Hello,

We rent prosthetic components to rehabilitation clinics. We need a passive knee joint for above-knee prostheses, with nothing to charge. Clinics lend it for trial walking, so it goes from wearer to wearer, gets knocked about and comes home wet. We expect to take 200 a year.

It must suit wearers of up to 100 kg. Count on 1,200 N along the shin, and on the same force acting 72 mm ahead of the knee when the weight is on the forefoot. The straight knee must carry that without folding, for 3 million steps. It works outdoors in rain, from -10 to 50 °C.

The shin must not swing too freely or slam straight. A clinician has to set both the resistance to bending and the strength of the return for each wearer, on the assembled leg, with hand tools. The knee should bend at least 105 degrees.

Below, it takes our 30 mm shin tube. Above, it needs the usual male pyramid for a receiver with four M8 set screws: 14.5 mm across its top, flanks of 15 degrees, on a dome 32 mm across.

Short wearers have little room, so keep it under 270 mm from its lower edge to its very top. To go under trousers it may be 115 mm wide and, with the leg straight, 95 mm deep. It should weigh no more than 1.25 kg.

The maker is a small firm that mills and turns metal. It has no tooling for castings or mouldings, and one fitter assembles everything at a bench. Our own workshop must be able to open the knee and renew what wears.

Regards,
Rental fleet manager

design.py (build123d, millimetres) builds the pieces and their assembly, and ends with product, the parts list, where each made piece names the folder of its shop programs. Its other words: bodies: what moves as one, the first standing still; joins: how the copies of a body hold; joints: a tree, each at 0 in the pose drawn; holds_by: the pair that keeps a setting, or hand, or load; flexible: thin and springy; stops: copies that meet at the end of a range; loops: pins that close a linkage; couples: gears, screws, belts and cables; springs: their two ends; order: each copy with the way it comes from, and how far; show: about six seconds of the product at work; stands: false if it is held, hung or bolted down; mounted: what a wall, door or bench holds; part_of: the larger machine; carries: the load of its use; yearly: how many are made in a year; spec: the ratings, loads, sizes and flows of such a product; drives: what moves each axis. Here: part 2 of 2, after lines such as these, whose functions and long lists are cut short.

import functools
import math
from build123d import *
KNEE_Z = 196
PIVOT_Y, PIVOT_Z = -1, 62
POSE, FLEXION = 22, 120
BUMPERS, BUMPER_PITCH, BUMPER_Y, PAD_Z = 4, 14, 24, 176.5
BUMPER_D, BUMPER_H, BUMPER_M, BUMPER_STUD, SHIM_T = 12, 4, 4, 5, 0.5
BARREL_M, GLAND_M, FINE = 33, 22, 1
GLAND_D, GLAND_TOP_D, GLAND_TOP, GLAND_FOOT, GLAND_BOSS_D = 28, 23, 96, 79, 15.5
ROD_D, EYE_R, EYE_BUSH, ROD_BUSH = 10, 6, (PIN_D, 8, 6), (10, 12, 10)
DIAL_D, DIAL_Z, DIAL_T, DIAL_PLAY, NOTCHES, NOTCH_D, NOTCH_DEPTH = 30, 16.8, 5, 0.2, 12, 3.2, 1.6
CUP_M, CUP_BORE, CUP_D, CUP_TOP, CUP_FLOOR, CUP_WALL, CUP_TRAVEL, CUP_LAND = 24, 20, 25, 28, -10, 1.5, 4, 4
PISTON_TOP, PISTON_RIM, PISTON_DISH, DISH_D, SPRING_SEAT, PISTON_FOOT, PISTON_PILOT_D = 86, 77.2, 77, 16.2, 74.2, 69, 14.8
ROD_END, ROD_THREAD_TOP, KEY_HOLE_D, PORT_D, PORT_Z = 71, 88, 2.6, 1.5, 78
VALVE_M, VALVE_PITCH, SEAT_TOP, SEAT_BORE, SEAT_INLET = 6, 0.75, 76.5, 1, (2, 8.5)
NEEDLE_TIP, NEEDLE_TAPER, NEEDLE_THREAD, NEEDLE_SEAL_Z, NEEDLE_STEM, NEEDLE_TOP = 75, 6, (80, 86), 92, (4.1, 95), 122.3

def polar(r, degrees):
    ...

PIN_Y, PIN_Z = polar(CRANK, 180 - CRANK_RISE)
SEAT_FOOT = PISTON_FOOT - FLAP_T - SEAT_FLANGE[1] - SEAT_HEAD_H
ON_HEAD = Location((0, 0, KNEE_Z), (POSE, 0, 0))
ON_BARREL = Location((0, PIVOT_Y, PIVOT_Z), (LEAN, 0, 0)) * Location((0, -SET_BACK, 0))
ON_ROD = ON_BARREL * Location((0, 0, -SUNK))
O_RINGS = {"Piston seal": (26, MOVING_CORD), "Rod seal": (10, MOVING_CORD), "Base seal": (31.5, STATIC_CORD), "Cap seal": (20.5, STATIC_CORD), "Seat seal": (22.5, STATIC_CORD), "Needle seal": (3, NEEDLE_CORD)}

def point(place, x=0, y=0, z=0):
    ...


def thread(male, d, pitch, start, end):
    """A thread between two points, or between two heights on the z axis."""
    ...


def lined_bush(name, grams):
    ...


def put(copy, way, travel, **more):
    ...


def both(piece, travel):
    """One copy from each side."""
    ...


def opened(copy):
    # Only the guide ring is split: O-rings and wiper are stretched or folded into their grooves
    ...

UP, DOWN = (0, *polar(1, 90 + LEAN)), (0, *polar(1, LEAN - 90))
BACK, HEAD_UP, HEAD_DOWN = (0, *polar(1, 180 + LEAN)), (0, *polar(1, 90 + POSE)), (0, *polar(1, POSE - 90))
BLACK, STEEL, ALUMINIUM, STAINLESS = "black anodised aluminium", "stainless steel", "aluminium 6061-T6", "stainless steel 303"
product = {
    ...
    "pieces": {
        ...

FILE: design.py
        "Rod bush": lined_bush("wrapped composite bush 10 x 12 x 10", 2.9),
        "Eye bush": lined_bush("wrapped composite bush 6 x 8 x 6", 1.1),
        "Pivot bush": lined_bush("flanged composite bush 6 x 8 x 8, flange 12", 2),
        "Thrust washer": lined_bush("composite thrust washer 12 x 24 x 1.5", 4.3),
        "Bumper shim": {"bought": "shim ring 4 x 8 x 0.5, stainless steel, DIN 988", "material": "stainless steel", "finish": STEEL, "grams": 0.15},
        "Bumper": {"bought": "polyurethane bumper 12 x 4, 90 Shore A, with stud M4 x 5", "material": "polyurethane rubber", "finish": "black rubber", "grams": 1.4,
                   "threads": [thread(True, BUMPER_M, 0.7, 0, -BUMPER_STUD)]},
        "Wiper": {"bought": "rod wiper 10 x 14 x 2, polyurethane", "material": "polyurethane rubber", "finish": "black rubber", "grams": 0.2},
        "Guide ring": {"bought": "split piston guide ring 30 x 27 x 2.5, PTFE", "material": "PTFE", "finish": "white plastic", "grams": 0.7, "flexible": True},
        **{name: {"bought": f"ORING {bore}x{cord}", "material": "rubber NBR", "finish": "black rubber"} for name, (bore, cord) in O_RINGS.items()},
    },
    "bodies": {
        "frame": ["Frame-1"],
        "head": ["Head-1", "Pyramid-1", "Centre bolt-1", "Dowel-1", "Knee bush-1", "Knee bush-2", "Rod pin-1", "Pin washer-1", "Pin washer-2", "Pin screw-1", "Pin screw-2"],
        "cylinder": ["Barrel-1", "Cylinder cap-1", "Cap seal-1", "Rod bush-1", "Rod seal-1", "Wiper-1", "Cylinder base-1", "Base seal-1", "Pivot bush-1", "Pivot bush-2", "Guide screw-1",
                     "Spring-1"],  # the spring swings with the cylinder, but its ends go with seat and piston
        "rod": ["Piston rod-1", "Eye bush-1", "Piston-1", "Piston seal-1", "Guide ring-1", "Valve flap-1", "Valve seat-1"],
        "dial": ["Dial-1"],
        "spring seat": ["Spring seat-1", "Seat seal-1"],
        "needle": ["Needle-1", "Needle seal-1"],
    },
    # Every thread but those of dial and needle has medium thread lock, which no join names
    # Torques in N m: centre bolt 25, pivot bolts 10, axle caps 5, clamp screws 3.5, valve seat 2, pin screws 0.8. The guide screw stands clear of its keyway's floor
    "joins": [["Knee bush-1", "Head-1", "press"], ["Knee bush-2", "Head-1", "press"], ["Dowel-1", "Head-1", "press"], ["Eye bush-1", "Piston rod-1", "press"],
              ["Rod bush-1", "Cylinder cap-1", "press"], ["Pivot bush-1", "Cylinder base-1", "press"], ["Pivot bush-2", "Cylinder base-1", "press"]],
    "joints": [
        {"name": "knee", "type": "hinge", "on": "frame", "moves": "head", "at": [0, 0, KNEE_Z], "axis": [1, 0, 0], "range": [-POSE, FLEXION - POSE], "holds_by": "hand"},
        {"name": "cylinder pivot", "type": "hinge", "on": "frame", "moves": "cylinder", "at": [0, PIVOT_Y, PIVOT_Z], "axis": [1, 0, 0]},
        {"name": "piston", "type": "slide", "on": "cylinder", "moves": "rod", "at": point(ON_BARREL, z=GLAND_FOOT), "axis": list(UP)},
        {"name": "dial", "type": "hinge", "on": "cylinder", "moves": "dial", "at": point(ON_BARREL, z=DIAL_Z), "axis": list(DOWN),
         "range": [-180 * CUP_TRAVEL / FINE, 180 * CUP_TRAVEL / FINE], "holds_by": ["Dial-1", "Cylinder base-1"]},
        {"name": "preload", "type": "slide", "on": "cylinder", "moves": "spring seat", "at": point(ON_BARREL, z=CUP_TOP), "axis": list(UP), "range": [-CUP_TRAVEL / 2, CUP_TRAVEL / 2]},
        {"name": "needle", "type": "screw", "on": "rod", "moves": "needle", "at": point(ON_ROD, z=NEEDLE_THREAD[0]), "axis": list(UP), "pitch": VALVE_PITCH, "range": [-360, 720],
         "holds_by": ["Needle seal-1", "Piston rod-1"]},
    ],
    "loops": [{"between": ["rod", "head"], "at": point(ON_HEAD, 0, PIN_Y, PIN_Z), "axis": [1, 0, 0]}],
    "couples": [{"follows": "preload", "drive": "dial", "ratio": FINE / 360, "between": ["Spring seat-1", "Dial-1"]}],
    "stops": [{"joint": "knee", "at": -POSE, "between": ["Head-1", "Bumper-1"]}, {"joint": "knee", "at": FLEXION - POSE, "between": ["Head-1", "Bumper-5"]},
              {"joint": "preload", "at": -CUP_TRAVEL / 2, "between": ["Spring seat-1", "Guide screw-1"]}, {"joint": "preload", "at": CUP_TRAVEL / 2, "between": ["Spring seat-1", "Guide screw-1"]},
              {"joint": "needle", "at": -360, "between": ["Needle-1", "Valve seat-1"]}, {"joint": "needle", "at": 720, "between": ["Needle-1", "Piston rod-1"]}],
    "springs": [{"copy": "Spring-1", "from": ["spring seat", point(ON_BARREL, z=CUP_FLOOR)], "to": ["rod", point(ON_ROD, z=SPRING_SEAT)]}],
    "order": [
        {"group": "head", "steps": [{"put": ["Head-1"]}, *both("Knee bush", 20), put("Dowel-1", HEAD_UP, 10), put("Pyramid-1", HEAD_UP, 10), put("Centre bolt-1", HEAD_DOWN, 65)]},
        {"group": "seat", "steps": [{"put": ["Spring seat-1"]}, opened("Seat seal-1")]},
        {"group": "base", "steps": [{"put": ["Cylinder base-1"]}, *both("Pivot bush", 12), put("Dial-1", BACK, 40), put("@seat", UP, 45), put("Guide screw-1", BACK, 10), opened("Base seal-1")]},
        {"group": "cap", "steps": [{"put": ["Cylinder cap-1"]}, put("Rod bush-1", DOWN, 15), opened("Rod seal-1"), opened("Wiper-1"), opened("Cap seal-1")]},
        {"group": "needle", "steps": [{"put": ["Needle-1"]}, opened("Needle seal-1")]},
        {"group": "rod", "steps": [{"put": ["Piston rod-1"]}, put("Eye bush-1", (1, 0, 0), 12), put("@needle", DOWN, 55)]},
        {"group": "piston", "steps": [{"put": ["Piston-1"]}, opened("Piston seal-1"), opened("Guide ring-1")]},
        {"group": "damper", "steps": [{"put": ["Barrel-1"]}, put("@cap", UP, 20), put("@rod", UP, 42), put("@piston", DOWN, 58), put("Valve flap-1", DOWN, 40), put("Valve seat-1", DOWN, 48),
                                      put("Spring-1", DOWN, 45), put("@base", DOWN, 42)]},
        {"put": ["Frame-1"]},
        {"put": [f"Bumper shim-{k + 1}" for k in range(BUMPERS)], "from": [0, 0, 1], "travel": 30},
        {"put": [f"Bumper-{k + 1}" for k in range(BUMPERS)], "from": [0, 0, 1], "travel": 35},
        put("Bumper-5", (0, -1, 0), 40),
        put("@damper", UP, 170),
        *both("Pivot bolt", 22),
        put("@head", (0, *polar(1, 60)), 50),
        {"put": ["Thrust washer-1", "Thrust washer-2"], "from": [0, -1, 0], "travel": 30},
        put("Knee axle-1", (-1, 0, 0), 95),
        *both("Axle cap", 12),
        put("Rod pin-1", (-1, 0, 0), 45),
        *both("Pin washer", 15),
        *both("Pin screw", 20),
        {"put": ["Clamp screw-1", "Clamp screw-2"], "from": [-1, 0, 0], "travel": 40},
    ],
    "show": [{"move": {"knee": -POSE}, "seconds": 0.6}, *[{"move": {"knee": angle - POSE}, "seconds": 0.6} for angle in (60, 0, 60, 0)],
             {"move": {"knee": FLEXION - POSE}, "seconds": 1.4}, {"move": {"knee": -POSE}, "seconds": 1.2}, {"move": {"knee": 0, "dial": 180}, "seconds": 0.8}],
    "drives": [],  # passive: the wearer's thigh swings it, and the spring straightens it
    "carries": [{"on": ["Pyramid-1"], "newtons": 1200}],
    "stands": False,
    "mounted": ["Frame-1"],
    "spec": {"grams": 1110,
             "size": [None, None, 238], "use": "outdoor, wet", "celsius": [-10, 50],
             "loads": [{"in": "Barrel-1", "bar": 8},  # the air cushion's peak
                       # Weight on the forefoot, 1200 N at 72 mm. It acts only against the bumpers: in swing the air gives way at about 600 N on the rod
                       {"joint": "knee", "newton_metres": 86}],
             # The dial lies too deep for a bare finger: the fingers turn it with a 3 mm key set in a notch
             "work": [{"drive": "dial", "by": "finger", "out": "preload", "travel": CUP_TRAVEL, "newtons": 48}],
             # The air is shut in: this is its way from under the piston, past the needle, to the room round the rod
             "flows": [{"of": "air", "bar": 8, "in": point(ON_ROD, z=SEAT_FOOT + 1), "out": point(ON_ROD, x=ROD_D / 2 - 0.5, z=PORT_Z), "open": {"needle": 720}, "shut": {"needle": -360}}]},
}
